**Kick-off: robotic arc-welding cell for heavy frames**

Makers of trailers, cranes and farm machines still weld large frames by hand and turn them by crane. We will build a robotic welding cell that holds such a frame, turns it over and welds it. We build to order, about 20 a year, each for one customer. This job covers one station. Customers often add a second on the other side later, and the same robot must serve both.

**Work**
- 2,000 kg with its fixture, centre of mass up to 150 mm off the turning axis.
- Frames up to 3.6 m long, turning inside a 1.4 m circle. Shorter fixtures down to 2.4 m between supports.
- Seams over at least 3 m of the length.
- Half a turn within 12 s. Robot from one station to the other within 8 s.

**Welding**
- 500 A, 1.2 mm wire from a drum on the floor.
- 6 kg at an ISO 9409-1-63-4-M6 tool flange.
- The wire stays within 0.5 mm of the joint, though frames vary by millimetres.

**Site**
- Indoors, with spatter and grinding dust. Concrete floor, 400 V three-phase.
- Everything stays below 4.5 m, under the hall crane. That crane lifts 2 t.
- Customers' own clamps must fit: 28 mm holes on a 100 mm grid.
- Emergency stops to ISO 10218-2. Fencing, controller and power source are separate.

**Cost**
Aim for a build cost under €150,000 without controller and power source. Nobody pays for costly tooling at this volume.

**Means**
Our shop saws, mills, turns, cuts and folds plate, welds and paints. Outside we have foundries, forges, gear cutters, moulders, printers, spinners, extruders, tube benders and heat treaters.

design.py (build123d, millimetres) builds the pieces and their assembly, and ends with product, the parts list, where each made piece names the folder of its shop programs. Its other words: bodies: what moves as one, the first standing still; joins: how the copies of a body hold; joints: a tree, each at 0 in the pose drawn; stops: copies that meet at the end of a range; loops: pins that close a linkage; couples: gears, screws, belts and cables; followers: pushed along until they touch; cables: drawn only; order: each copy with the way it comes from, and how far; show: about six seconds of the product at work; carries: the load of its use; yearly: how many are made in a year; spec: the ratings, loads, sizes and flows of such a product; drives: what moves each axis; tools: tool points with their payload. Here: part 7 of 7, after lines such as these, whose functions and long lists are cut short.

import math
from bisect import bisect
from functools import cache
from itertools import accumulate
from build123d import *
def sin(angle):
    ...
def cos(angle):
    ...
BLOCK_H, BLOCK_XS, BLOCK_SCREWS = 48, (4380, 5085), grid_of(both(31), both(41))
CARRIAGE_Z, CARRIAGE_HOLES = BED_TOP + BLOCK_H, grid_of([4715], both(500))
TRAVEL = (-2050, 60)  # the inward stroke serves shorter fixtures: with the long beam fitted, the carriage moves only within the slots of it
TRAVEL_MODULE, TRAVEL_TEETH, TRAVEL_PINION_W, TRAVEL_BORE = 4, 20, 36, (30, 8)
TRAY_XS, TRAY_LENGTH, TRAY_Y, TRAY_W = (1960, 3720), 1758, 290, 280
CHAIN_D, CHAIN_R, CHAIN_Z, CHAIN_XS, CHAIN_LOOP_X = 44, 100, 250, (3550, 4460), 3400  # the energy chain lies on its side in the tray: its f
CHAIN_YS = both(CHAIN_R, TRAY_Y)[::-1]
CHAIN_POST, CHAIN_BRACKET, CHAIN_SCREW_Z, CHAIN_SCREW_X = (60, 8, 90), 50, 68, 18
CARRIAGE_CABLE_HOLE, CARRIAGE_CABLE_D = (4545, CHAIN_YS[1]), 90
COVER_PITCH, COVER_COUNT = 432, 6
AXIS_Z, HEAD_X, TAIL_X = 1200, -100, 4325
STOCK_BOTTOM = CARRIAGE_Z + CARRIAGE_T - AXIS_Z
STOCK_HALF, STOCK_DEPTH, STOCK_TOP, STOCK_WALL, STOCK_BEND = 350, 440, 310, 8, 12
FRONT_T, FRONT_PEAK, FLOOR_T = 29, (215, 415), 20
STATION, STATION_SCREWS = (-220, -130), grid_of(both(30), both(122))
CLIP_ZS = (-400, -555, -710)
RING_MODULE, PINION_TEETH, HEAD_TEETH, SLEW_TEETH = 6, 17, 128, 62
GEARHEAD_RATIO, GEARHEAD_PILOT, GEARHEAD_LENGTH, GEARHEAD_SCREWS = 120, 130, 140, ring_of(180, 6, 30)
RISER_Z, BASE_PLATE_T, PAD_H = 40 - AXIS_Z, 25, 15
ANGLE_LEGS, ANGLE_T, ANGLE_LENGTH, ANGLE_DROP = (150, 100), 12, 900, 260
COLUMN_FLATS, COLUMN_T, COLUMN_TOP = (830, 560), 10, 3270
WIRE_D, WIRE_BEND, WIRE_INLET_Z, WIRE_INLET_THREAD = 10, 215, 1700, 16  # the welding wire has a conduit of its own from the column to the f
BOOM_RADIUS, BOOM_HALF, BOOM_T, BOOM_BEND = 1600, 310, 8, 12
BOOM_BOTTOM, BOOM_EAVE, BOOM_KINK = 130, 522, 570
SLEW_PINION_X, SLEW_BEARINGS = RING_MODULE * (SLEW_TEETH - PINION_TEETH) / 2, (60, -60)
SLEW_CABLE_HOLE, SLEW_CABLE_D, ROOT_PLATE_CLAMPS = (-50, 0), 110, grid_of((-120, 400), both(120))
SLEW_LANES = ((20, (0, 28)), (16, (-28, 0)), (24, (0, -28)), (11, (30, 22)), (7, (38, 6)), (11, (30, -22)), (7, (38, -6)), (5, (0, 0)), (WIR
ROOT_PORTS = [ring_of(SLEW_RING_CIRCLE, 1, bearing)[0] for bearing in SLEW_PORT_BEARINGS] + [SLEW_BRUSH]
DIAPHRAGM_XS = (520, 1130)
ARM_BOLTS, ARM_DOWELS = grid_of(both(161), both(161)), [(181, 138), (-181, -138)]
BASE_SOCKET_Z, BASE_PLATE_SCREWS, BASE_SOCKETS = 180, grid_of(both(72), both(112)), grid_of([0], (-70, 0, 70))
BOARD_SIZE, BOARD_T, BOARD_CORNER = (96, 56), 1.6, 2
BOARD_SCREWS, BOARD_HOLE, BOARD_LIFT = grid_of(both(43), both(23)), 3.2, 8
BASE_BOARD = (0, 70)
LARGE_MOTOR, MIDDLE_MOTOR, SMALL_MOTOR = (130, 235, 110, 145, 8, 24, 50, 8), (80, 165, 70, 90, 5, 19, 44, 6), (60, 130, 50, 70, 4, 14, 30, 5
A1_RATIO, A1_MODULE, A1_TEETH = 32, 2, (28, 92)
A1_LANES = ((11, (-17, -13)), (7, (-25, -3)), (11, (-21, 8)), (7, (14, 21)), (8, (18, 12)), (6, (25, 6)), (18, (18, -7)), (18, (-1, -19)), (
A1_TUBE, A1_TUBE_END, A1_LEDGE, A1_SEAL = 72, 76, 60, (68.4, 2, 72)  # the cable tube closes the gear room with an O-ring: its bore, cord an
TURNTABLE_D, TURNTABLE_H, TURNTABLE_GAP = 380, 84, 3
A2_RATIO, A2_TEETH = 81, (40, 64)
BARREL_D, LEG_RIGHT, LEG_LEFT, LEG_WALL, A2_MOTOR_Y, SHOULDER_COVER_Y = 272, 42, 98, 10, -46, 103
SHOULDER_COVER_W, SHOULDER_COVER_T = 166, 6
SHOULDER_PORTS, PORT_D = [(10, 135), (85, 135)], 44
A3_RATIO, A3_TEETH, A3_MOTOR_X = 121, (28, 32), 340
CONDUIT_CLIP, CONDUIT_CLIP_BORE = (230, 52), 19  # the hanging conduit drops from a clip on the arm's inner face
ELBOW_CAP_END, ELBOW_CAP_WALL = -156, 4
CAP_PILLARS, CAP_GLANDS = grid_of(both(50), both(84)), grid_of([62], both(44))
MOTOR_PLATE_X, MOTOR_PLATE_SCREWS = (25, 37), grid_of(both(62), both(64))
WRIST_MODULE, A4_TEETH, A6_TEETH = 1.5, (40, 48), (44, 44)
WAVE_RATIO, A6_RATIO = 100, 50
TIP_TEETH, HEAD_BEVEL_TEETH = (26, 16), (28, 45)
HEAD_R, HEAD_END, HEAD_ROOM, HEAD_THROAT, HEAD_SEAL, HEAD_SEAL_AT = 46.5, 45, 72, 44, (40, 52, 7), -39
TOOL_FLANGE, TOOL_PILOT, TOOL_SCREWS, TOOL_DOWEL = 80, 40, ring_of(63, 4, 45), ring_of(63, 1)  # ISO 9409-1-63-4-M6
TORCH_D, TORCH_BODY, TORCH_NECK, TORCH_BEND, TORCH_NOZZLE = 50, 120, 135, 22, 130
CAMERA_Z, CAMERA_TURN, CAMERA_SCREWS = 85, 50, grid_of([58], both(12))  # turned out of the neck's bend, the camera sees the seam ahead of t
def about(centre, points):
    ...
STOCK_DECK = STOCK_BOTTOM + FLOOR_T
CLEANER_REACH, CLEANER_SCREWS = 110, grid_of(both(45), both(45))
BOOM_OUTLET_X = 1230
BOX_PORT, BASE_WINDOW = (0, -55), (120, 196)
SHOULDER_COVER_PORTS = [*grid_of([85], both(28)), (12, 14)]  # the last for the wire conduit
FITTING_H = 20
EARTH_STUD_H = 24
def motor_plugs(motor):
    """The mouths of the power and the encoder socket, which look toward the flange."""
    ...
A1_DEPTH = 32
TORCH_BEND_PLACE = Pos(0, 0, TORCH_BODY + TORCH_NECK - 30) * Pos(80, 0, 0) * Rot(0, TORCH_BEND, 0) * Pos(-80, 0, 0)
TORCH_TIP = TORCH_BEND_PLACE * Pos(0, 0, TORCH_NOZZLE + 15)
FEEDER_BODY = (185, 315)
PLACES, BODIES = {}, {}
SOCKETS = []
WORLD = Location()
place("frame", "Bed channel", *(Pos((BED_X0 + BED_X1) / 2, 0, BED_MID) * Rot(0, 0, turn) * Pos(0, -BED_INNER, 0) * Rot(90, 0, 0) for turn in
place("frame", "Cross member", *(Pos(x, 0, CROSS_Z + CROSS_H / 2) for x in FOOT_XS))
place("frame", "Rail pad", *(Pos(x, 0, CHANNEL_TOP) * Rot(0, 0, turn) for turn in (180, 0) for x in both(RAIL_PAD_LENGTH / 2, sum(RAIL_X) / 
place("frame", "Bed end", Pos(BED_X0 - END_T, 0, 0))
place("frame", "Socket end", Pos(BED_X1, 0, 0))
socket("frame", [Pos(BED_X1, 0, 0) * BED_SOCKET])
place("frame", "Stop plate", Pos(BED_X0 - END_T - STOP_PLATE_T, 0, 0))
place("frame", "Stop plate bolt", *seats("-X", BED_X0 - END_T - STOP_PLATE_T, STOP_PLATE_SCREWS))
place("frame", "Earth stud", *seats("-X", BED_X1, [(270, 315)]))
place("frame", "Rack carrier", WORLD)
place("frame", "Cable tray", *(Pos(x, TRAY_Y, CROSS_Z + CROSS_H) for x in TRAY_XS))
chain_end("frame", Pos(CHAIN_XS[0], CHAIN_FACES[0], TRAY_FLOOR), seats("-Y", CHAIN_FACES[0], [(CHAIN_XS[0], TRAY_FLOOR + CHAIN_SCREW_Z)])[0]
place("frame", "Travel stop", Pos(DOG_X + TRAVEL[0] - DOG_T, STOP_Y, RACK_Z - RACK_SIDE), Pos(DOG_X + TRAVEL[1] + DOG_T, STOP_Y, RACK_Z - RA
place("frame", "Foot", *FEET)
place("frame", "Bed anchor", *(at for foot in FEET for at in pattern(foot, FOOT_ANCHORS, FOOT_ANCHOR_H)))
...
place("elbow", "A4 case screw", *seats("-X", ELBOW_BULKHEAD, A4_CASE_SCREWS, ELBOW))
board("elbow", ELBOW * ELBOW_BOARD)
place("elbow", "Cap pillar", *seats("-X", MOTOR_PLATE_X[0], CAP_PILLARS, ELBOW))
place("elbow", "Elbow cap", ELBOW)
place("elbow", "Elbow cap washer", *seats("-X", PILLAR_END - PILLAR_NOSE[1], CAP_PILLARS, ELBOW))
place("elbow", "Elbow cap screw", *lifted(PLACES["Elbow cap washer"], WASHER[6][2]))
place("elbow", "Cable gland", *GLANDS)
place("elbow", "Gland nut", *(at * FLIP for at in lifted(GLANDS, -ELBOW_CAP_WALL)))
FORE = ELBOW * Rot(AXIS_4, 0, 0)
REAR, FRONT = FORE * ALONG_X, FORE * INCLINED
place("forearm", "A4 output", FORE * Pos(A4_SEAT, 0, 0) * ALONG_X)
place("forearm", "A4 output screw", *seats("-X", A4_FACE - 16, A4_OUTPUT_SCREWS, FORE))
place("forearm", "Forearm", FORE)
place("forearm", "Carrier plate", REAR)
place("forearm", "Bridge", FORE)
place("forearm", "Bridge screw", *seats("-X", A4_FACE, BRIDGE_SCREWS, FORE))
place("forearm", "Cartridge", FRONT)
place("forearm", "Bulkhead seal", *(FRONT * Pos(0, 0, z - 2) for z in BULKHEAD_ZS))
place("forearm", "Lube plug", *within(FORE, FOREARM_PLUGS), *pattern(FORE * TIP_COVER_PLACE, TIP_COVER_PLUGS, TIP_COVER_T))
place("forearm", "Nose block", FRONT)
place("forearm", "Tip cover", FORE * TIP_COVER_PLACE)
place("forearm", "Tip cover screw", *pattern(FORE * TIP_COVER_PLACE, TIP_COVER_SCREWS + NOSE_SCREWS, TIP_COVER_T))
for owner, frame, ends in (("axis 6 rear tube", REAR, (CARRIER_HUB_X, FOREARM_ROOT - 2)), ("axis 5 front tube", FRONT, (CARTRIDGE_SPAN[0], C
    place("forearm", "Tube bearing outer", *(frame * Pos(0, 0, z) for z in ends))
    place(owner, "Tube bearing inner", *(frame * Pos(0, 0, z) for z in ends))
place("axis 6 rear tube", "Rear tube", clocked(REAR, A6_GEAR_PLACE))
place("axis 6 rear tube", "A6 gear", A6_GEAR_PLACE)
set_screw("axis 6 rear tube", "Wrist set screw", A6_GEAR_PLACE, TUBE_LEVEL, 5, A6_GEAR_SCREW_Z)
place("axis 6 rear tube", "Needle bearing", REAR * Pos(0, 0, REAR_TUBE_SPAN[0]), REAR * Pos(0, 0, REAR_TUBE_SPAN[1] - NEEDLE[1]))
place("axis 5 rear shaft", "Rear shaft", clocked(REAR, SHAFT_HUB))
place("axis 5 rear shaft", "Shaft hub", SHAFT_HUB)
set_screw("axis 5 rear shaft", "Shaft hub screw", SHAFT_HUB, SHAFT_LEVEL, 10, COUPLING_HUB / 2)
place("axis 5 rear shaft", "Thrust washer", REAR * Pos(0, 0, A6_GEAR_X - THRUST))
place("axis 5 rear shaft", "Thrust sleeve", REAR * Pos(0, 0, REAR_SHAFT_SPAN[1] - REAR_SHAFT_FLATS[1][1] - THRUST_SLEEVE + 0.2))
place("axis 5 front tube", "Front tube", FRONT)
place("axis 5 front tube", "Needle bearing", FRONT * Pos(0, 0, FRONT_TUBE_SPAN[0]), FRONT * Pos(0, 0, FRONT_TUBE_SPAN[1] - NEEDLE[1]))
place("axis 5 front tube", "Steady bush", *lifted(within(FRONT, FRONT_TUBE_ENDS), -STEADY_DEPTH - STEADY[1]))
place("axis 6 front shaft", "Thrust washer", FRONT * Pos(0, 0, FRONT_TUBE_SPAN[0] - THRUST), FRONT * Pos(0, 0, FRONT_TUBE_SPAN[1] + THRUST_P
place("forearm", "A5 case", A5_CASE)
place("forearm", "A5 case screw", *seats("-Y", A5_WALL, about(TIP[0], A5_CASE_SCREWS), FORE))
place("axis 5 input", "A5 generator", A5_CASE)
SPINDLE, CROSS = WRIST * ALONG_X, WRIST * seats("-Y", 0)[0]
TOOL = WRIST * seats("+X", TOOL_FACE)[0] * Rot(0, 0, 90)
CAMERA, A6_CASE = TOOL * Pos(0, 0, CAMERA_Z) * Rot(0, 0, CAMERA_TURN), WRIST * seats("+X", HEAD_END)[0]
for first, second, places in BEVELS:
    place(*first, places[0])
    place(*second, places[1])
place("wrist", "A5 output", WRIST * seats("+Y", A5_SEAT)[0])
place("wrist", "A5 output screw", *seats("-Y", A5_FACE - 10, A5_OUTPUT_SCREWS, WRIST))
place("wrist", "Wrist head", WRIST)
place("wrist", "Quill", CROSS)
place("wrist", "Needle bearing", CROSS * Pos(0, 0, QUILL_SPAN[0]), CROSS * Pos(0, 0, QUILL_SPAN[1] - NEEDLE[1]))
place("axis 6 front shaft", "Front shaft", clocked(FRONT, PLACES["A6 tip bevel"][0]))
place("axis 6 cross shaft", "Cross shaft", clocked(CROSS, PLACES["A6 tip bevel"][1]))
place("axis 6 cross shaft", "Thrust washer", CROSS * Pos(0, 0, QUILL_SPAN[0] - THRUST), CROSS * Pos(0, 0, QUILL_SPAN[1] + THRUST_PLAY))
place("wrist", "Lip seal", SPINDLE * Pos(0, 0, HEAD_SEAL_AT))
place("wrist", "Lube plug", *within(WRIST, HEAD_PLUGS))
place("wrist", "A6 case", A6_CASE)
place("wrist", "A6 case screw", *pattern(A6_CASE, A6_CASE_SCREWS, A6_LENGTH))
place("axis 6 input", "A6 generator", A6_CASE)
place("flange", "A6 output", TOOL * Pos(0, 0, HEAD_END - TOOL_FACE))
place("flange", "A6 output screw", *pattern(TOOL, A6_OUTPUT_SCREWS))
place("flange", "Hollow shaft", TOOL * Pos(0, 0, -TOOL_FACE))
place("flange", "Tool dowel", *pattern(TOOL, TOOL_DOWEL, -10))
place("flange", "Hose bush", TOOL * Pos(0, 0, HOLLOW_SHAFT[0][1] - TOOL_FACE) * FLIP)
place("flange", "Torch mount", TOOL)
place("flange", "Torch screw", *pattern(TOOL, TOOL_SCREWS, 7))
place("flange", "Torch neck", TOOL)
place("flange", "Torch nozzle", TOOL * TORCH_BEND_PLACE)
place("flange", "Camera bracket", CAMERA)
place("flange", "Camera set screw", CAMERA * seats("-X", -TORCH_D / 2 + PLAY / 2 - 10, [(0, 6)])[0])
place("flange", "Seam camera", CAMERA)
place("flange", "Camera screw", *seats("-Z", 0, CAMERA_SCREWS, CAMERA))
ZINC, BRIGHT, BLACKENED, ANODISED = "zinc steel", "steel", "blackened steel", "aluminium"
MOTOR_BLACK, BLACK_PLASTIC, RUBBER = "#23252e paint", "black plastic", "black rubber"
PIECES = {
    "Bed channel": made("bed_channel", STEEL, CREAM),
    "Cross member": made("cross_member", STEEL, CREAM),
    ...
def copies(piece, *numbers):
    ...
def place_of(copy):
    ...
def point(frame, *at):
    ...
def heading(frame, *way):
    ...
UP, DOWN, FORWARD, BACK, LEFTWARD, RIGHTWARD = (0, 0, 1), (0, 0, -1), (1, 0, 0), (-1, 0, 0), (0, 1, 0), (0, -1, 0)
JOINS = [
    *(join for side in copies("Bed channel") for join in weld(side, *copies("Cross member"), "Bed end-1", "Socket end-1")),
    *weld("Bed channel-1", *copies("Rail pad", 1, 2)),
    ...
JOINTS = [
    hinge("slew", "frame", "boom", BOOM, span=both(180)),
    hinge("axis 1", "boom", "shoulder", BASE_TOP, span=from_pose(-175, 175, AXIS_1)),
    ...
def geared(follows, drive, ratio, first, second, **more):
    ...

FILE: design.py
# The wrist is a differential: the trains of axes 5 and 6 pass through the axes before them, and the controller turns their motors along.
COUPLES = [
    geared("travel pinion", "travel", 360 / (math.pi * TRAVEL_MODULE * TRAVEL_TEETH), "Travel pinion-1", "Rack-1"),
    geared("work pinion", "work", -HEAD_TEETH / PINION_TEETH, "Ring pinion-1", "Head outer ring-1"),
    geared("work rotor", "work pinion", GEARHEAD_RATIO, "Gearhead input-1", "Gearhead output-1", unit=True),
    geared("work counter pinion", "work", -HEAD_TEETH / PINION_TEETH, "Ring pinion-2", "Head outer ring-1"),
    geared("work counter rotor", "work counter pinion", GEARHEAD_RATIO, "Gearhead input-2", "Gearhead output-2", unit=True),
    geared("slew pinion", "slew", SLEW_TEETH / PINION_TEETH, "Ring pinion-3", "Slew inner ring-1"),
    geared("slew rotor", "slew pinion", GEARHEAD_RATIO, "Gearhead input-3", "Gearhead output-3", unit=True),
    geared("counter pinion", "slew", SLEW_TEETH / PINION_TEETH, "Ring pinion-4", "Slew inner ring-1"),
    geared("counter rotor", "counter pinion", GEARHEAD_RATIO, "Gearhead input-4", "Gearhead output-4", unit=True),
    geared("axis 1 gear", "axis 1", -A1_RATIO, "A1 centre gear-1", "A1 output-1", unit=True),
    geared("axis 1 rotor", "axis 1 gear", -A1_TEETH[1] / A1_TEETH[0], "A1 pinion-1", "A1 centre gear-1"),
    geared("axis 2 input", "axis 2", A2_RATIO, "A2 input-1", "A2 output-1", unit=True),
    {"follows": "axis 2 rotor", "drive": "axis 2 input", "between": ["A2 motor pulley-1", "A2 pulley-1"], "belt": "A2 belt-1"},
    geared("axis 3 input", "axis 3", A3_RATIO, "A3 input-1", "A3 output-1", unit=True),
    {"follows": "axis 3 rotor", "drive": "axis 3 input", "between": ["A3 motor pulley-1", "A3 pulley-1"], "belt": "A3 belt-1"},
    geared("axis 4 input", "axis 4", -WAVE_RATIO, "A4 generator-1", "A4 output-1", unit=True),
    geared("axis 4 rotor", "axis 4 input", -A4_TEETH[1] / A4_TEETH[0], "A4 pinion-1", "A4 gear-1"),
    geared("axis 5 input", "axis 5", -WAVE_RATIO, "A5 generator-1", "A5 output-1", unit=True),
    geared("axis 5 front tube", "axis 5 input", -1, "A5 bevel pinion-1", "A5 bevel gear-1"),
    geared("axis 5 rear shaft", "axis 5 front tube", 1, "A5 rear cone gear-1", "A5 front cone gear-1"),
    geared("axis 6 input", "axis 6", -A6_RATIO, "A6 generator-1", "A6 output-1", unit=True),
    geared("axis 6 cross shaft", "axis 6 input", -HEAD_BEVEL_TEETH[1] / HEAD_BEVEL_TEETH[0], "A6 bevel pinion-1", "A6 crown gear-1"),
    geared("axis 6 front shaft", "axis 6 cross shaft", 1, "A6 tip bevel-1", "A6 tip bevel-2"),
    geared("axis 6 rear tube", "axis 6 front shaft", 1, "A6 rear cone gear-1", "A6 front cone gear-1"),
    geared("axis 6 rotor", "axis 6 rear tube", -A6_TEETH[1] / A6_TEETH[0], "A6 pinion-1", "A6 gear-1"),
]

# The beam takes the idle faceplate along by the bushes in its fork
LOOPS = [{"between": ["tail plate", "work"], "at": point(place_of("Fork bush-4"), 0, 0, ANGLE_T / 2), "axis": list(LEFTWARD), "type": "slot", "along": list(FORWARD)}]
STOPS = [{"joint": "travel", "at": at, "between": ["Carriage dog-1", stop]} for at, stop in zip(TRAVEL, copies("Travel stop"))]
FOLLOWERS = [{"joint": COVER_BODIES[k], "between": [f"Cover wall {k + 1}-1", f"Cover shoe-{2 * k}", f"Cover catch-{k}"], "pushed": True} for k in range(1, COVER_COUNT - 1)]


def servo(joint, size, number, rated, peak, speed, **more):
    return {"joint": joint, "by": [f"{size} motor stator-{number}", f"{size} motor rotor-{number}"], "rated": rated, "peak": peak, "speed": speed, "brake": True, **more}


DRIVES = [
    servo("slew", "Large", 3, 3300, 5800, 40),  # one motor's torque: the other holds against it
    servo("axis 1", "Large", 5, 810, 2000, 171),
    servo("axis 2", "Large", 6, 1000, 2500, 138),
    servo("axis 3", "Middle", 1, 370, 920, 259),
    servo("axis 4", "Small", 1, 80, 200, 294),
    servo("axis 5", "Small", 2, 40, 80, 294, **{"with": "axis 4"}),
    servo("axis 6", "Small", 3, 20, 40, 425, **{"with": "axis 5"}),  # it turns with axis 4 as well
    servo("work", "Large", 1, 4000, 8000, 19.9),  # one motor's torque: the other holds against it
    {"joint": "travel", "by": ["Travel motor-1", "Travel motor shaft-1"], "rated": 3800, "peak": 7000, "speed": 73, "brake": True},
]

# ---------------------------------------------------------------- Cables
# The controller, its servo amplifiers and the welding source stand in cabinets of their own; their cables end at the keyed sockets.
# Rails, all from those cabinets: 400 V three-phase amplifier outputs (large motor 7 A, 20 A peak; middle 2.5 A, 7 A peak; small 1 A, 3 A peak; travel 1.2 A),
#   24 V 6 A for brakes, buttons, camera and cleaner, 5 V 2 A for the encoders, 42 V 3 A for the feeder, 500 A for the arc.
# Column socket 1, power, 48 contacts for 16 A: both slew motors (2.5 mm2), and the arm's trunk to base socket 1, from which axes 1 and 2 (2.5 mm2), axis 3 (1.5 mm2) and,
#   by the lower conduit to the elbow, axes 4 to 6 (0.75 mm2) are fed. Each motor takes three phases, earth and two brake cores.
# Each brake (0.5 A) is switched on both poles in the controller: its plus by the safety relay, its return by a monitored output of its own. Either pole drops it.
#   Those of axes 1 to 3 pass the board in the base box, those of axes 4 to 6 the board in the elbow, which only fuse the coil, quench it and light a lamp.
#   The release station on the column frees one brake of the arm at a time through those outputs, while its key is turned and a button held.
# Column socket 2, signals: both slew encoders, the cleaner, the release station, and the trunk to base socket 2 with the six arm encoders; those of the wrist take the hanging conduit.
# Wire inlet: the drum stands by the column. Its wire runs in a low-friction conduit, along both upright axes and straight into the feeder, with 390 degrees of bends in all; from there it lies in the torch's hose.
# Junction box: both work motors with their brakes and encoders, both earth brushes (95 mm2 each), and the headstock's buttons.
# Protective earth: a core in each motor's cable, and 10 mm2 to a stud of its own in the bed, both stocks, the column and the boom, so that no bearing carries it.
# Each amplifier has its breaker in the cabinet, and watches its motor's winding temperature.
# Both stop buttons lie in series in the controller's two-channel safety loop, which cuts all amplifiers and drops all brakes.


def route(body_name, frame, *stations):
    """Stations (x, y, z, direction) of a cable on one body."""
    return [[body_name, point(frame, *at), heading(frame, *Vector(way).normalized())] for *at, way in stations]


def cable(d, *routes, finish=RUBBER):
    return {"d": d, "finish": finish, "through": [station for stations in routes for station in stations]}


def plug(body_name, frame, size, k):
    """The straight run into a motor's power (0) or encoder (1) socket."""
    x, y, z = motor_plugs(size)[k]
    return route(body_name, frame, (x, y, z + size[0] / 6, DOWN), (x, y, z, DOWN))


def behind(k, depth, body_name, *offset):
    """From the k-th socket inward."""
    x, y = offset or (0, 0)
    return route(body_name, SOCKETS[k - 1], (x, y, 0, DOWN), (x, y, -depth, DOWN))


def up_the_column(k, lane):
    """From a column socket through the slewing ring into the boom."""
    return behind(k, 60, "frame") + route("frame", TOWER, (0, 100 * k - 300, 1100, UP), (0, 20 * k - 60, 2400, UP)) + through_grip(lane)


def through_grip(lane):
    x, y = about(SLEW_CABLE_HOLE, [SLEW_LANES[lane][1]])[0]
    return route("boom", BOOM, (x, y, -60, UP), (x, y, BOOM_BOTTOM + 40, UP))


def on_stud(k, body_name, way=DOWN):
    """The run onto an earth stud, or off it."""
    return route(body_name, PLACES["Earth stud"][k - 1], (0, 0, EARTH_STUD_H + 30, way), (0, 0, EARTH_STUD_H, way))[:: 1 if way == DOWN else -1]


def in_the_chain(lift=0):
    """From the fixed bracket round the loop to the carriage's bracket."""
    (fixed, moving), (far, near), z = CHAIN_XS, CHAIN_YS, CHAIN_Z + lift
    return route("frame", WORLD, (fixed + CHAIN_POST[0] / 2, far, z, BACK), (CHAIN_LOOP_X, far, z, BACK)) + route("carriage", WORLD, (CHAIN_LOOP_X - CHAIN_R, TRAY_Y, z, RIGHTWARD), (CHAIN_LOOP_X, near, z, FORWARD), (moving + CHAIN_POST[0] / 2, near, z, FORWARD))


def along_the_bed(lift):
    """Along the tray, through the chain and up through the carriage."""
    x, y = CARRIAGE_CABLE_HOLE
    return route("frame", WORLD, (5300, CHAIN_YS[0], CHAIN_Z + lift, BACK)) + in_the_chain(lift) + route("carriage", WORLD, (x - lift, y, CARRIAGE_Z - 40, UP), (x - lift, y, DECK + 30, UP))


def along_the_boom(k, side):
    """Between the slew motors and through the diaphragms, down the outlet and into a base socket."""
    level, x = 300, BOOM_OUTLET_X + 40 - 40 * (k - 5)
    return (route("boom", BOOM, (SLEW_PINION_X, side, level, FORWARD), (DIAPHRAGM_XS[0], side, level, FORWARD), (DIAPHRAGM_XS[1] - 20, side, level - 30, FORWARD), (x - 30, 0, BOOM_BOTTOM, DOWN))
            + route("boom", SOCKETS[k - 1], (0, 0, 86, DOWN), (0, 0, 20, DOWN)))


def to_slew_motor(motor, k):
    """Power (0) or encoder (1), round the outside of the gearhead."""
    lane, side = 3 + 2 * motor + k, 1 - 2 * motor
    return cable(SLEW_LANES[lane][0], up_the_column(2 + k, lane), route("boom", BOOM, (-45 - 20 * k, side * 120, 250, (0, side, 0.4)), (20, side * (215 + 15 * k), 300, (1, 0, 0.7))),
                 plug("boom", SLEW_DRIVES[motor] * Pos(0, 0, -GEARHEAD_LENGTH), LARGE_MOTOR, k))


def grease_line(k):
    """From a nipple in the boom's side to its fitting in the root plate."""
    return cable(6, route("boom", PLACES["Grease nipple"][k], (0, 0, -BOOM_T, DOWN)), route("boom", PLACES["Grease fitting"][k], (0, 0, FITTING_H + 55, DOWN), (0, 0, FITTING_H, DOWN)), finish=GREY)


def down_the_base(k, lane, *detour):
    """From a base socket in a slack turn round the base, which winds and unwinds with axis 1, then through the hollow reducer and its grip."""
    x, y = A1_LANES[lane][1]
    r, z = 138 + x / 2, BASE_SOCKET_Z + BASE_SOCKETS[k - 5][1] + y
    turn = route("boom", BASE, (-93, 72, z, LEFTWARD), (-22, r, z - 10, FORWARD), (r, 0, z - 35, RIGHTWARD), (0, -r, z - 55, BACK), (-72, -70, z - 25, (0, 1, 0.6)), *detour)
    return behind(k, 20, "boom") + turn + route("shoulder", SHOULDER, (x, -y, -A1_DEPTH - 30, UP), (x, -y, TURNTABLE_H, UP))


def out_of_cover(k, *offset):
    x, y = about(SHOULDER_COVER_PORTS[k], [offset or (0, 0)])[0]
    return route("shoulder", SHOULDER, (80, 25, 210, (0.4, 0.1, 1))) + route("shoulder", SIDE, (x, y, -20, UP), (x, y, SHOULDER_COVER_T + 4, UP))


def wire_conduit():
    """Up the column, between the slew drives, down axis 1 and out of the shoulder's cover, in wide bends."""
    r, fall, (x, y), (u, v) = WIRE_BEND, 4, about(SLEW_CABLE_HOLE, [SLEW_LANES[8][1]])[0], A1_LANES[9][1]
    rise, drop = BOOM_BOTTOM + 40, BOOM_BOTTOM - 48
    column = route("frame", PLACES["Wire inlet"][0], (0, 0, 0, DOWN), *((0, r - r * cos(a), -COLUMN_T - r * sin(a), (0, sin(a), -cos(a))) for a in (0, 45, 90)))
    over = [(x + r - r * cos(a), y, rise + r * sin(a), (sin(a), 0, cos(a))) for a in (45, 90 + fall)]
    down = [(BOOM_RADIUS - r + r * cos(a), 0, drop + r * sin(a), (sin(a), 0, -cos(a))) for a in (90 - fall, 45, 0)]
    feeder = route("shoulder", FEEDER, (15, 13, -1.5, (0.62, -0.13, 0.78)), (FEEDER_BODY[0], 0, 80, FORWARD))
    return cable(WIRE_D, column, through_grip(8), route("boom", BOOM, *over, *down), route("shoulder", SHOULDER, (u, -v, -A1_DEPTH - 30, UP), (u, -v, A1_TUBE_END + 2, UP)), feeder, finish=GREY)


def to_shoulder_motor(k, d, axis):
    """Power (0) or encoder (1) of axis 1 or 2, out of the shoulder's right side."""
    x, z = about(SHOULDER_PORTS[axis - 1], [(16 * k - 8, 0)])[0]
    outside = [(-130, -125, 190, (-1, 0, 0.7))] if axis == 1 else []
    return cable(d, down_the_base(5 + k, 2 * axis - 2 + k), route("shoulder", SHOULDER, (x, -LEG_RIGHT + LEG_WALL + 2, z, RIGHTWARD), (x, -LEG_RIGHT - 10, z, RIGHTWARD), *outside), plug("shoulder", (A1_MOTOR, A2_MOTOR)[axis - 1], LARGE_MOTOR, k))


def round_the_shoulder(spread):
    return route("shoulder", UPPER, (-270 - spread, -10, -190, (-0.5, 1, 0)), (-290 - spread, 95 + spread, -70, (0.2, 0.5, 1)))


def gland_lead(k):
    """From a gland forward past the wrist motors."""
    return route("elbow", ELBOW, (ELBOW_CAP_END + 10, *CAP_GLANDS[k], FORWARD), (ELBOW_CAP_END + 30, *CAP_GLANDS[k], FORWARD))


def into_gland(k):
    return route("elbow", GLANDS[k], (0, 0, 50, DOWN), (0, 0, -10, DOWN))


def from_junction(x, y):
    return route("frame", JUNCTION_PLACE, (x, y, 96, DOWN), (x, y, -30, DOWN))

def down_from_station(k, body_name):
    return route(body_name, STATIONS[k], (0, -169, 42, RIGHTWARD)) + [station for clip in PLACES["Cable clip"][len(CLIP_ZS) * k :][: len(CLIP_ZS)] for station in route(body_name, Pos(point(clip, -20, 0, 10)), (0, 0, 0, DOWN))]


CONDUIT, GREY, EARTH = "#4a3436 rubber", "#8b8d8a plastic", "#8fb52a plastic"
HOSE_LOW = (790, 125, -170)
CABLES = [
    *(cable(SLEW_LANES[k][0], up_the_column(2 + k, k), along_the_boom(5 + k, side)) for k, side in enumerate((25, 2, -24))),
    *(to_slew_motor(motor, k) for motor in (0, 1) for k in (0, 1)),
    *(grease_line(k) for k in range(len(ROOT_PORTS))),
    cable(8, behind(3, 60, "frame", 20, 0), route("frame", RELEASE, (0, 0, -60, UP), (0, 0, 20, UP))),
    cable(6, behind(3, 60, "frame"), route("frame", CLEANER, (-CLEANER_REACH - 60, 0, 40, FORWARD), (-52, 0, 40, FORWARD))),
    cable(8, behind(5, 30, "boom"), route("boom", BOX, (*BOX_PORT, -40, UP), (*BOX_PORT, 20, UP), (0, 0, 55, LEFTWARD), (0, BASE_BOARD[1] - 20, BOARD_LIFT + BOARD_T, DOWN))),
    *(to_shoulder_motor(k, d, axis) for axis in (1, 2) for k, d in enumerate((11, 7))),
    *(cable(d, down_the_base(5 + k, 4 + k), out_of_cover(0, 13, 10 * k - 5), round_the_shoulder(-20 - 12 * k), route("upper arm", UPPER, (0, 165 + 10 * k, 45, FORWARD), (250, 95 + 10 * k, 90, (1, -0.3, 0.4))), plug("upper arm", A3_MOTOR, MIDDLE_MOTOR, k)) for k, d in enumerate((8, 6))),
    cable(18, down_the_base(5, 6, (0, -30, 270, (0.4, 0.2, 1))), out_of_cover(0, -4, -10), round_the_shoulder(15), route("upper arm", UPPER, (-13, 200, 30, (1, 0.35, 0)), (238, 274, 30, (1, 0.15, 0)), (473, 285, 0, (1, 0.05, -0.2))), into_gland(0), finish=CONDUIT),
    cable(18, down_the_base(6, 7), out_of_cover(0, -4, 10), round_the_shoulder(-5), route("upper arm", UPPER, (0, 165, 5, FORWARD), (135, 125, 95, (1, -0.6, 1))),
          route("upper arm", PLACES["Conduit clip"][0], (-20, 0, CONDUIT_CLIP_BORE / 2 + 2.5, RIGHTWARD)), route("upper arm", UPPER, (320, 190, 110, (0.15, 1, -0.4)), (400, 430, 30, (0.6, 0.8, 0)), (612, 530, 30, FORWARD)),
          route("elbow", UPPER, (830, 480, 0, (0.5, -0.85, 0)), (830, 350, -45, (-0.55, -0.85, 0))), into_gland(1), finish=CONDUIT),
    cable(24, down_the_base(7, 8), out_of_cover(1), route("shoulder", FEEDER, (FEEDER_BODY[0], SHOULDER_COVER_PORTS[1][1], 90, FORWARD))),
    wire_conduit(),
    cable(32, route("shoulder", FEEDER, (FEEDER_BODY[1] + 30, 0, 80, FORWARD)), route("shoulder", UPPER, (400, 130, -215, (1, 0.1, 0)), (*HOSE_LOW, (1, 0.05, 0.1))),
          route("elbow", UPPER, (930, 140, -150, FORWARD), (1040, 30, -135, RIGHTWARD), (945, -135, -80, (-0.6, -0.8, 0.15)), (760, -410, -20, (-0.55, -0.8, 0.1))), route("wrist", SPINDLE, (0, 0, -110, UP), (0, 0, -HEAD_END, UP)), route("flange", TOOL, (0, 0, 20, UP)), finish="#45444a rubber"),
    cable(2, route("shoulder", BALANCER, (0, 197, 0, LEFTWARD)), route("shoulder", UPPER, (HOSE_LOW[0] - 40, HOSE_LOW[1] - 18, HOSE_LOW[2], LEFTWARD)), finish=BRIGHT),
    cable(5, route("flange", CAMERA, (TORCH_D / 2, 0, 30 - CAMERA_Z, FORWARD), (80, 0, -10, UP), (80, 0, 12, UP))),
    cable(5, gland_lead(0), route("elbow", ELBOW, (-40, 84, 30, FORWARD), (MOTOR_PLATE_X[0] - BOARD_LIFT - BOARD_T, 80, 20, FORWARD))),
    *(cable(5, gland_lead(k), route("elbow", frame, (74, motor_plugs(SMALL_MOTOR)[k][1], motor_plugs(SMALL_MOTOR)[k][2] + 10, UP)), plug("elbow", frame, SMALL_MOTOR, k)) for frame in (A4_MOTOR, A5_MOTOR, A6_MOTOR) for k in (0, 1)),
    *(cable(d, from_junction(20 - 40 * k, 20), route("frame", HEAD, (-200 - 70 * k, 205 + 25 * k, -500 + 30 * k, (-0.6, -0.2, 0.75))), plug("frame", WORK_DRIVES[0] * Pos(0, 0, -GEARHEAD_LENGTH), LARGE_MOTOR, k)) for k, d in enumerate((11, 7))),
    *(cable(d, from_junction(36 - 72 * k, 0), route("frame", HEAD, (-90 - 60 * k, 0, -570, RIGHTWARD), (-170 - 50 * k, -225, -490 - 20 * k, (-0.6, 0, 0.8))), plug("frame", WORK_DRIVES[1] * Pos(0, 0, -GEARHEAD_LENGTH), LARGE_MOTOR, k)) for k, d in enumerate((11, 7))),
    *(cable(17, from_junction(20 - 40 * k, -20), route("frame", HEAD, (-170, 200, -280, UP)), route("frame", brush, (0, 0, -FRONT_T - 60, UP), (0, 0, -FRONT_T - 20, UP))) for k, brush in enumerate(BRUSH_PLACES)),
    cable(14, down_from_station(0, "frame"), route("frame", HEAD, (STATION[0], -STOCK_HALF - 45, RISER_Z + 140, DOWN), (STATION[0], -STOCK_HALF, RISER_Z + 50, LEFTWARD), (-220, -CHAIN_YS[1], STOCK_BOTTOM - 60, UP), (-220, -CHAIN_YS[1], STOCK_DECK + 20, UP)),
          route("frame", JUNCTION_PLACE, (0, 0, -60, UP), (0, 0, 96, UP)), finish=GREY),
    cable(14, down_from_station(1, "carriage"), route("carriage", WORLD, (TAIL_X + 340, -STOCK_HALF - 30, DECK + 16, FORWARD)), route("carriage", TRAVEL_DRIVE, (20, -240, 16, (1, 0.2, 0)), (120, -130, 24, (0, 1, 0.2)), (105, -20, 135, UP)), finish=GREY),
    cable(CHAIN_D, in_the_chain(), finish=BLACK_PLASTIC),
    cable(12, behind(1, 60, "frame"), along_the_bed(-6), route("carriage", WORLD, (TAIL_X + STOCK_DEPTH, 40, DECK + 120, FORWARD)), route("carriage", TRAVEL_DRIVE, (105, 110, 60, (0.2, -1, 0)), (105, 20, 135, UP))),
    cable(5, behind(1, 40, "frame", -15, 0), on_stud(1, "frame"), finish=EARTH),
    cable(5, on_stud(1, "frame", UP), along_the_bed(8), on_stud(3, "carriage"), finish=EARTH),
    cable(5, from_junction(0, 0), on_stud(2, "frame"), finish=EARTH),
    cable(5, behind(2, 60, "frame", 20, 0), on_stud(4, "frame"), finish=EARTH),
    cable(5, on_stud(4, "frame", UP), route("frame", TOWER, (60, 0, 2400, UP)), through_grip(7), on_stud(5, "boom"), finish=EARTH),
]

# ---------------------------------------------------------------- Order of assembly


def put(names, frame=WORLD, way=UP, travel=300):
    return {"put": [names] if isinstance(names, str) else names, "from": heading(frame, *way), "travel": travel}


def each(piece, *numbers, way=UP, travel=120):
    """Screws and the like come along their own axes: one step for each direction."""
    steps = {}
    for copy in copies(piece, *numbers):
        steps.setdefault(tuple(round(v, 3) + 0 for v in heading(place_of(copy), *way)), []).append(copy)
    return [put(names, place_of(names[0]), way, travel) for names in steps.values()]


def nth(piece, k, of):
    """The numbers of the k-th of several equal sets of a piece."""
    count = len(PLACES[piece]) // of
    return range((k - 1) * count + 1, k * count + 1)


def aside(name, steps, frame=WORLD, way=UP, travel=300):
    """A subassembly, built on the bench and then put in."""
    return [{"group": name, "steps": steps}, put(f"@{name}", frame, way, travel)]


def servo_motor(size, number):
    return [f"{size} motor stator-{number}", f"{size} motor rotor-{number}"]


def bearing(kind, number):
    return [f"{kind} bearing outer-{number}", f"{kind} bearing inner-{number}"]


def stretched_on(name):
    return {"put": [name], "in_place": "wound"}


def ring_drive_steps(k, frame):
    gearhead = [f"Gearhead {part}-{k}" for part in ("case", "output", "input")]
    steps = [put(gearhead, frame), *each("Ring pinion", k), *each("Ring pinion washer", k), *each("Ring pinion bolt", k), put(servo_motor("Large", k), frame, DOWN), *each("Large motor screw", *nth("Large motor screw", k, 5), travel=300)]
    return [*aside(f"ring drive {k}", steps, frame, DOWN, 700), *each("Gearhead screw", *nth("Gearhead screw", k, 4), travel=600)]


def belt_motor_steps(name, servo_parts, screw, frame):
    """Motor, plate and pulley go in as one; the plate is drawn back and clamped once the belt is on."""
    steps = [put(f"{name} slide-1"), put(servo_parts, frame, DOWN), *each(screw, travel=300), put(f"{name} motor pulley-1", frame), *each(f"{name} set screw", 1)]
    return [*aside(f"{name} motor", steps, frame, DOWN), *each(f"{name} slide washer", travel=300), *each(f"{name} slide screw", travel=300)]


def board_steps(k):
    return [*each("Board spacer", *nth("Board spacer", k, 2)), *each("Brake board", k, travel=200), *each("Board screw", *nth("Board screw", k, 2))]


def stock_steps(k, name, frame, station):
    """Welds the housing, bolts it down and dresses it."""
    roof = [put(f"Stock roof-{k}"), *each("Roof nut", *nth("Roof nut", k, 2))]
    housing = [put(f"Stock floor-{k}"), *each("Earth stud", k + 1), put(f"{name} front-1", frame, FORWARD), put(f"{name} shell-1", frame, BACK, 600), *aside(f"{name.lower()} roof", roof), *each("Eye bolt" if k == 1 else "Roof bolt")]
    buttons = [f"Button station-{k}", f"Stop collar-{k}", f"Stop button-{k}", *copies("Push button", *nth("Push button", k, 2))]
    return [*aside(f"{name.lower()}stock", housing), *each("Stock bolt", *nth("Stock bolt", k, 2), travel=1200), *each("Roof plug", *nth("Roof plug", k, 2)), *[put("Guard back-1", frame, FORWARD), *each("Guard back screw")] * (k == 1),
            *each("Ring dowel", *nth("Ring dowel", k, 2)), put(copies(f"{name} inner ring") + copies(f"{name} outer ring"), frame, FORWARD), *each(f"{name} ring screw"), *each("Ring nipple", 2 * k - 1, 2 * k),
            *each("Side cover", k), *each("Side cover screw", *nth("Side cover screw", k, 2)), put(buttons, station), *each("Station screw", *nth("Station screw", k, 2)),
            *each("Cable clip", *nth("Cable clip", k, 2)), *each("Clip screw", *nth("Clip screw", k, 2))]


def faceplate_steps(k, frame, angle):
    return [*each("Faceplate dowel", *nth("Faceplate dowel", k, 2)), *each("Faceplate screw", *nth("Faceplate screw", k, 2)), put(f"Adapter plate-{k}", frame, FORWARD), *each("Adapter screw", *nth("Adapter screw", k, 2)),
            put(copies(angle), frame, FORWARD), *each("Angle washer", *nth("Angle washer", k, 2)), *each("Angle bolt", *nth("Angle bolt", k, 2)),
            *aside(f"door {k}", [put(f"Stock door-{k}"), put(f"Door spacer-{k}", frame, FORWARD)], frame, UP, 1200), put(copies("Door hinge", *nth("Door hinge", k, 2)), frame, BACK), *each("Door screw", k)]


def cover_steps(k):
    steps = [put(f"Deck cover {k}-1"), put(f"Cover wall {k}-1", way=FORWARD), put([f"Cover catch-{k}", f"Wiper-{k}"], way=DOWN) if k < COVER_COUNT else put("Cover end-1", way=BACK)]
    shoes = [put(copies("Cover shoe", *nth("Cover shoe", k, COVER_COUNT)), way=DOWN), *each("Shoe screw", *nth("Shoe screw", k, COVER_COUNT))]
    return aside(f"deck cover {k}", steps + each("Cover lug", way=FORWARD) * (k == 1) + shoes)


def chain_steps(k):
    return [*each("Chain bracket", k), *each("Chain screw", *nth("Chain screw", k, 2))]


def on_the_rails(piece):
    """The blocks are pushed aside for those that lie under them."""
    under = [copy for copy in copies(piece) if any(abs(place_of(copy).position.X - x) < 70 for x in BLOCK_XS)]
    return [put([copy for copy in copies(piece) if copy not in under]), {**put(under), "aside": dict.fromkeys(copies("Rail block"), [-240, 0, 0])}]

# The bed is levelled on its loose feet; the anchors' holes are then drilled through them
BED_STEPS = [
    put(copies("Foot")), *each("Levelling stud"), *each("Lock nut"), *each("Levelling nut", *nth("Levelling nut", 1, 2), way=DOWN),
    *aside("bed", [put("Bed channel-1"), put(copies("Cross member"), way=LEFTWARD), put("Bed channel-2", way=LEFTWARD), put("Bed end-1", way=BACK), put("Socket end-1", way=FORWARD), *each("Earth stud", 1),
                   put(["Rack carrier-1", *copies("Cable tray"), *copies("Rail pad", 1, 3)]), put([*copies("Travel stop"), "Chain post-1", *copies("Rail pad", 2, 4)])]),
    *({"put": [copy], "path": [[0, 0, 60], [0, math.copysign(200, place_of(copy).position.Y), 0]]} for copy in copies("Levelling nut", *nth("Levelling nut", 2, 2))), *each("Bed anchor"), *each("Bed anchor nut"),
    *each("Cable socket", 1), *each("Socket screw", *range(1, 5)), *chain_steps(1),
    put(copies("Rail") + copies("Rail block")), *on_the_rails("Rail screw"), *on_the_rails("Rail cap"), put("Rack-1"), *each("Rack screw"),
    *(step for k in range(COVER_COUNT, 0, -1) for step in cover_steps(k)),
    {"group": "carriage plate", "steps": [put("Carriage-1"), put(["Carriage dog-1", "Chain post-2"], way=DOWN), *chain_steps(2)]}, {"put": ["@carriage plate"], "path": [[55, 0, 0], [0, 0, 300]]},
    *each("Carriage grommet"), *each("Block screw"), *each("Cover lug screw"), *each("Cover end screw"), put("Stop plate-1", way=BACK), *each("Stop plate bolt"),
    *stock_steps(2, "Tail", TAIL, STATIONS[1]), put("Faceplate-2", TAIL, FORWARD), *faceplate_steps(2, TAIL, "Fork angle"),
    *aside("travel drive", [put(["Travel motor-1", "Travel motor shaft-1"]), put("Travel pinion-1", way=DOWN), *each("Travel pinion washer"), *each("Travel pinion screw")]), *each("Travel motor screw", travel=60),
]

POSITIONER_STEPS = [
    put(copies("Levelling pad")), *aside("riser", [put("Base plate-1"), put("Riser shell-1"), put("Riser front-1", way=FORWARD), put("Riser top-1")]), *each("Head anchor"), *each("Head anchor nut"),
    *stock_steps(1, "Head", HEAD, STATIONS[0]), *each("Lube brush", 1), *each("Ring nipple", 5), *ring_drive_steps(1, WORK_DRIVES[0]), *ring_drive_steps(2, WORK_DRIVES[1]),
    put(copies("Earth brush") + copies("Brush holder"), HEAD, FORWARD, 500), *each("Brush screw"), *each("Junction box"), *each("Junction screw"),
    *aside("head faceplate", [put("Faceplate-1"), put("Earth ring-1", way=BACK), *each("Earth ring screw")], way=FORWARD),
    *aside("near guard half", [put("Pinion guard-1"), *each("Guard spacer", 1, 2, 3, way=DOWN)], way=RIGHTWARD, travel=600), *aside("far guard half", [put("Far guard-1"), *each("Guard spacer", 4, 5, 6, way=DOWN)], way=LEFTWARD, travel=600),
    *each("Guard screw"), *each("Guard edge screw"), *faceplate_steps(1, HEAD, "Bracket angle"),
    *aside("fixture", [put("Beam-1"), *each("Outrigger", way=FORWARD), put("Table-1"), put(copies("Under angle"), way=DOWN), *each("Beam sleeve", travel=220), put("Stop angle-1"), *each("Beam bolt", 5, 6, travel=300), *each("Beam nut", 5, 6),
                       *each("Work stop"), *each("Work stop bolt"), *({"put": [copy], "path": [[0, 0, -40], [0, math.copysign(400, place_of(copy).position.Y), 0]]} for copy in copies("Work stop nut")), *each("Outrigger end", way=FORWARD)], travel=900),
    *each("Fork bush"), *each("Beam bolt", 1, 2, 3, 4, travel=300), *each("Beam nut", 1, 2, 3, 4),
    put(copies("Clamp post") + copies("Clamp slider") + copies("Clamp arm")),
]

BOOM_BOX_STEPS = [
    put("Root plate-1"), *each("Earth stud", 5), *each("Grease fitting"), put("Boom floor-1"), put("Boom left-1", BOOM, LEFTWARD), put("Boom right-1", BOOM, RIGHTWARD), put(["Root diaphragm-1", "Front diaphragm-1"], travel=500), put("Root hood-1"), put("Front hood-1"),
    put(["Arm pad-1", *copies("Boom skirt")], way=DOWN), put(copies("Lifting lug")), *each("Lube brush", 2), put(["Slew inner ring-1", "Slew outer ring-1"], way=DOWN), *each("Boom screw"), *each("Grease nipple"),
]

BOOM_STEPS = [
    *aside("column", [put("Column foot-1"), *each("Earth stud", 4), put("Column back-1"), put("Column front-1", way=RIGHTWARD), put("Column flange-1"), *each("Gusset", way=FORWARD), put("Cleaner shelf-1", CLEANER, FORWARD)]), *each("Column anchor"), *each("Column anchor nut"),
    *each("Cleaner grommet", travel=20), *each("Column socket plate"), *each("Socket plate screw", *range(1, 5)), *each("Cable socket", 2, 3), *each("Weld coupling", 1), *each("Socket screw", *range(5, 17)), put(["Torch cleaner-1", "Cleaner reamer-1"]), *each("Cleaner screw"),
    *each("Release station"), *each("Release screw"), *aside("boom box", BOOM_BOX_STEPS), *each("Slew ring screw", travel=700), put("Service cover-1", TOWER, LEFTWARD), *each("Service cover screw"), *each("Wire inlet"), *each("Cable bush", 7, travel=20),
    *each("Cable grip", travel=700), *ring_drive_steps(3, SLEW_DRIVES[0]), *ring_drive_steps(4, SLEW_DRIVES[1]), put("Hatch-1"), *each("Hatch screw"), *each("Sign"), *each("Sign screw"),
]

WRIST_STEPS = [
    put("Wrist head-1"), put("Lip seal-1", SPINDLE), *each("Lube plug", 9, 10),
    *aside("quill", [put("Quill-1"), *each("Needle bearing", 5, way=DOWN), *each("Needle bearing", 6), put("Cross shaft-1", CROSS), put("Thrust washer-4", CROSS, DOWN), put("A6 bevel pinion-1", CROSS, DOWN)], CROSS),
    *aside("axis 6 reducer", [put(["A6 case-1", "A6 output-1", "A6 generator-1"]), put("A6 crown gear-1", SPINDLE, DOWN)], SPINDLE), *each("A6 case screw"),
    put("Hollow shaft-1", SPINDLE), *each("A6 output screw"), *each("Tool dowel"), *each("Hose bush"),
    put(["A5 case-1", "A5 output-1", "A5 generator-1"], CROSS), *each("A5 output screw"), put("A5 bevel gear-1", CROSS), put("Thrust washer-5", CROSS), put("A6 tip bevel-2", CROSS),
]

WRIST_DRIVE_STEPS = [
    put("Carrier plate-1"), put(bearing("Tube", 1), REAR, DOWN), put("Rear tube-1", REAR), put(bearing("Tube", 2), REAR), *each("Needle bearing", 1, way=DOWN), *each("Needle bearing", 2), put("A6 rear cone gear-1", REAR),
    put("Rear shaft-1", REAR), put("Thrust sleeve-1", REAR), put("A5 rear cone gear-1", REAR),
    *aside("cartridge", [put("Cartridge-1"), put("Bulkhead seal-2", FRONT), put("Bulkhead seal-1", FRONT, DOWN), put("Bridge-1", FRONT), put(bearing("Tube", 3), FRONT, DOWN), put("Front tube-1", FRONT, travel=600), put(bearing("Tube", 4), FRONT),
                         *each("Steady bush", travel=200), *each("Needle bearing", 3, way=DOWN), *each("Needle bearing", 4),
                         put("A5 bevel pinion-1", FRONT, DOWN), put("A5 front cone gear-1", FRONT), put("Front shaft-1", FRONT, travel=600), put("Thrust washer-2", FRONT, DOWN), put("A6 tip bevel-1", FRONT, DOWN), put("Thrust washer-3", FRONT), put("A6 front cone gear-1", FRONT)], FORE, RIGHTWARD),
    *each("Bridge screw"),
]

FOREARM_STEPS = [
    put("Forearm-1"), *aside("wrist unit", WRIST_STEPS, FORE, LEFTWARD), *each("A5 case screw"),
    {"group": "wrist drive", "steps": WRIST_DRIVE_STEPS}, {"put": ["@wrist drive"], "path": [heading(FORE, -4, 0, 0), heading(FRONT, 0, 0, 600)]},
    # The gear is pressed on at the bench, where an anvil reaches the wave generator's end through the output's bore
    *aside("axis 4 reducer", [put(["A4 case-1", "A4 output-1", "A4 generator-1"], FORE, BACK), put("A4 gear-1", FORE, BACK)], FORE, BACK), *each("A4 output screw"), put("A6 gear-1", FORE, BACK), *each("Wrist set screw", 4),
    put("Thrust washer-1", FORE, BACK), put("Shaft hub-1", FORE, BACK), *each("Shaft hub screw"),
    put("Nose block-1", FRONT, LEFTWARD), *each("Tip cover"), *each("Tip cover screw"), *each("Lube plug", 5, 6, 7, 8),
    put(["Torch mount-1", "Torch neck-1", "Torch nozzle-1"], TOOL), *({"put": [copy], "path": [heading(TOOL, 0, 0, 25), heading(TOOL, 8 * x, 8 * y, 0)]} for copy, (x, y) in zip(copies("Torch screw"), TOOL_SCREWS)),
    {"put": ["Camera bracket-1"], "path": [heading(TOOL, 0, 0, 150), heading(TOOL * TORCH_BEND_PLACE, 0, 0, 250)]}, *each("Camera set screw"), put("Seam camera-1", CAMERA, FORWARD), *each("Camera screw", travel=40),
]

ELBOW_STEPS = [
    put("Elbow housing-1"), *each("Plate dowel", way=DOWN, travel=200), *aside("forearm unit", FOREARM_STEPS, ELBOW, FORWARD), *each("A4 case screw", travel=300),
    *aside("wrist motors", [put("Motor plate-1"), *board_steps(2), *(put(servo_motor("Small", k), ELBOW, BACK) for k in (1, 2, 3)), *each("Small motor screw", travel=200),
                            put(["A4 pinion-1", "A6 pinion-1", "Motor hub-1"], ELBOW, FORWARD), *each("Wrist set screw", 1, 3), *each("Wrist set screw", 2, travel=12), put("Coupling spider-1", ELBOW, FORWARD), *each("Cap pillar", travel=250)], ELBOW, BACK),
    *each("Motor plate screw", travel=250), *aside("elbow end", [put("Elbow cap-1"), *each("Cable gland"), *each("Gland nut")], ELBOW, BACK), *each("Elbow cap washer"), *each("Elbow cap screw"), *each("Lube plug", 3, 4),
]

ARM_STEPS = [
    put("Arm base-1"), *each("Arm dowel", way=DOWN),
    *aside("axis 1 reducer", [put(["A1 case-1", "A1 output-1", "A1 centre gear-1"]), stretched_on("A1 O-ring-1"), stretched_on("A1 tube seal-1")], BASE), *each("A1 case screw"), put("Shoulder-1", BASE), *each("A1 output screw", travel=550), *each("A1 cable grip", travel=600), *each("Lube plug", 1, 2),
    *aside("axis 1 pinion", [put("A1 pinion-1"), put(bearing("Pinion", 1), SHOULDER)], SHOULDER),
    *aside("axis 1 seal", [put("Seal carrier-1"), put("Pinion seal-1", SHOULDER, DOWN), stretched_on("Carrier O-ring-1")], SHOULDER), *each("Seal carrier screw"),
    put(servo_motor("Large", 5), A1_MOTOR, DOWN), *each("Large motor screw", *nth("Large motor screw", 5, 5), travel=300), *each("A1 set screw"),
    *aside("axis 2 reducer", [put(["A2 case-1", "A2 output-1", "A2 input-1"]), stretched_on("A2 O-ring-1"), put("A2 pulley-1", A2_CASE, DOWN), *each("A2 set screw", 2)], A2_CASE), *each("A2 case screw"),
    *belt_motor_steps("A2", servo_motor("Large", 6), "A2 motor screw", A2_MOTOR),
    stretched_on("A2 belt-1"), *each("Shoulder cover"), *each("Shoulder cover screw"), *each("Cable bush", *range(1, 7), travel=20), put("Upper arm-1", UPPER), *each("A2 output washer", travel=200), *each("A2 output screw", travel=200),
    *aside("axis 3 reducer", [put(["A3 case-1", "A3 output-1", "A3 input-1"]), stretched_on("A3 O-ring-1"), put("A3 pulley-1", A3_CASE, DOWN), *each("A3 set screw", 2)], A3_CASE), *each("A3 case screw"),
    *belt_motor_steps("A3", servo_motor("Middle", 1), "Middle motor screw", A3_MOTOR),
    *aside("elbow unit", ELBOW_STEPS, A3_CASE), *each("A3 output screw", travel=200), stretched_on("A3 belt-1"), *each("Belt cover", travel=20), *each("Belt cover screw", travel=40), *each("Conduit clip", travel=20), *each("Conduit clip screw", travel=40), *each("Joint cap"), *each("Joint cap screw"),
    *each("Base socket plate"), *each("Socket plate screw", *range(5, 9)), *each("Cable socket", 4, 5), *each("Weld coupling", 2), *each("Socket screw", *range(17, 29)), *board_steps(1), *each("Box pillar"), *each("Base box", travel=200), *each("Box screw"),
    *each("Wire feeder"), *each("Feeder screw"), *each("Rod holder"), *each("Rod holder screw"),
    *aside("hose rod", [put("Balancer rod-1"), *each("Hose balancer"), *each("Rod set screw", 3)], ROD, FORWARD), *each("Rod set screw", 1, 2),
]

ORDER = [*BED_STEPS, *POSITIONER_STEPS, *BOOM_STEPS, *aside("arm", ARM_STEPS, way=DOWN), *({"put": [copy], "path": [[0, 0, -60], heading(BASE, 2 * x, 2 * y, 0)]} for copy, (x, y) in zip(copies("Arm bolt"), ARM_BOLTS))]


def arm_at(*angles, **more):
    return {**dict(zip((joint["name"] for joint in JOINTS), angles)), **more}


SHOW = [
    {"move": arm_at(-8, -77.3, -8.9, 165.6, -29.7, -69.7, -15.5), "seconds": 1.3},
    {"move": arm_at(-8, -77.7, -33.2, 135.2, -28, -75.3, -13.6), "seconds": 0.4},
    {"move": arm_at(6, -66, -26.9, 150.7, -31.3, -67.5, -17.2), "seconds": 0.5, "steady": True},
    {"move": arm_at(19, -51.7, -24.3, 158.8, -33.1, -62.6, -20), "seconds": 0.5, "steady": True},
    {"move": arm_at(30, -36.6, -23.1, 163.5, -33.7, -58.6, -21.6), "seconds": 0.5, "steady": True},
    {"move": arm_at(30, -36.4, -2.7, 186, -35.4, -57, -23), "seconds": 0.4},
    {"move": arm_at(0, 0, 0, 0, 0, 0, 360, travel=12), "seconds": 1.3},
    {"move": {"work": 185, "travel": 29}, "seconds": 2, "steady": True},
]

product = {
    "name": "Robot welding cell",
    "yearly": 20,
    "pieces": PIECES,
    "bodies": BODIES,
    "joins": JOINS,
    "joints": JOINTS,
    "stops": STOPS,
    "loops": LOOPS,
    "followers": FOLLOWERS,
    "couples": COUPLES,
    "drives": DRIVES,
    "tools": [{"on": "Torch nozzle-1", "at": point(TOOL * TORCH_TIP, 0, 0, 0), "payload_kg": 6}, {"on": "Beam-1", "at": [(HEAD_X + TAIL_X) / 2, 0, AXIS_Z], "payload_kg": 2000}],
    "cables": CABLES,
    "order": ORDER,
    "show": SHOW,
    "carries": [{"on": ["Table-1"], "newtons": 14000}],  # a weldment that makes up the rated 2,000 kg with the fixture
    "spec": {"grams": 6_100_000, "volts": 400},
}
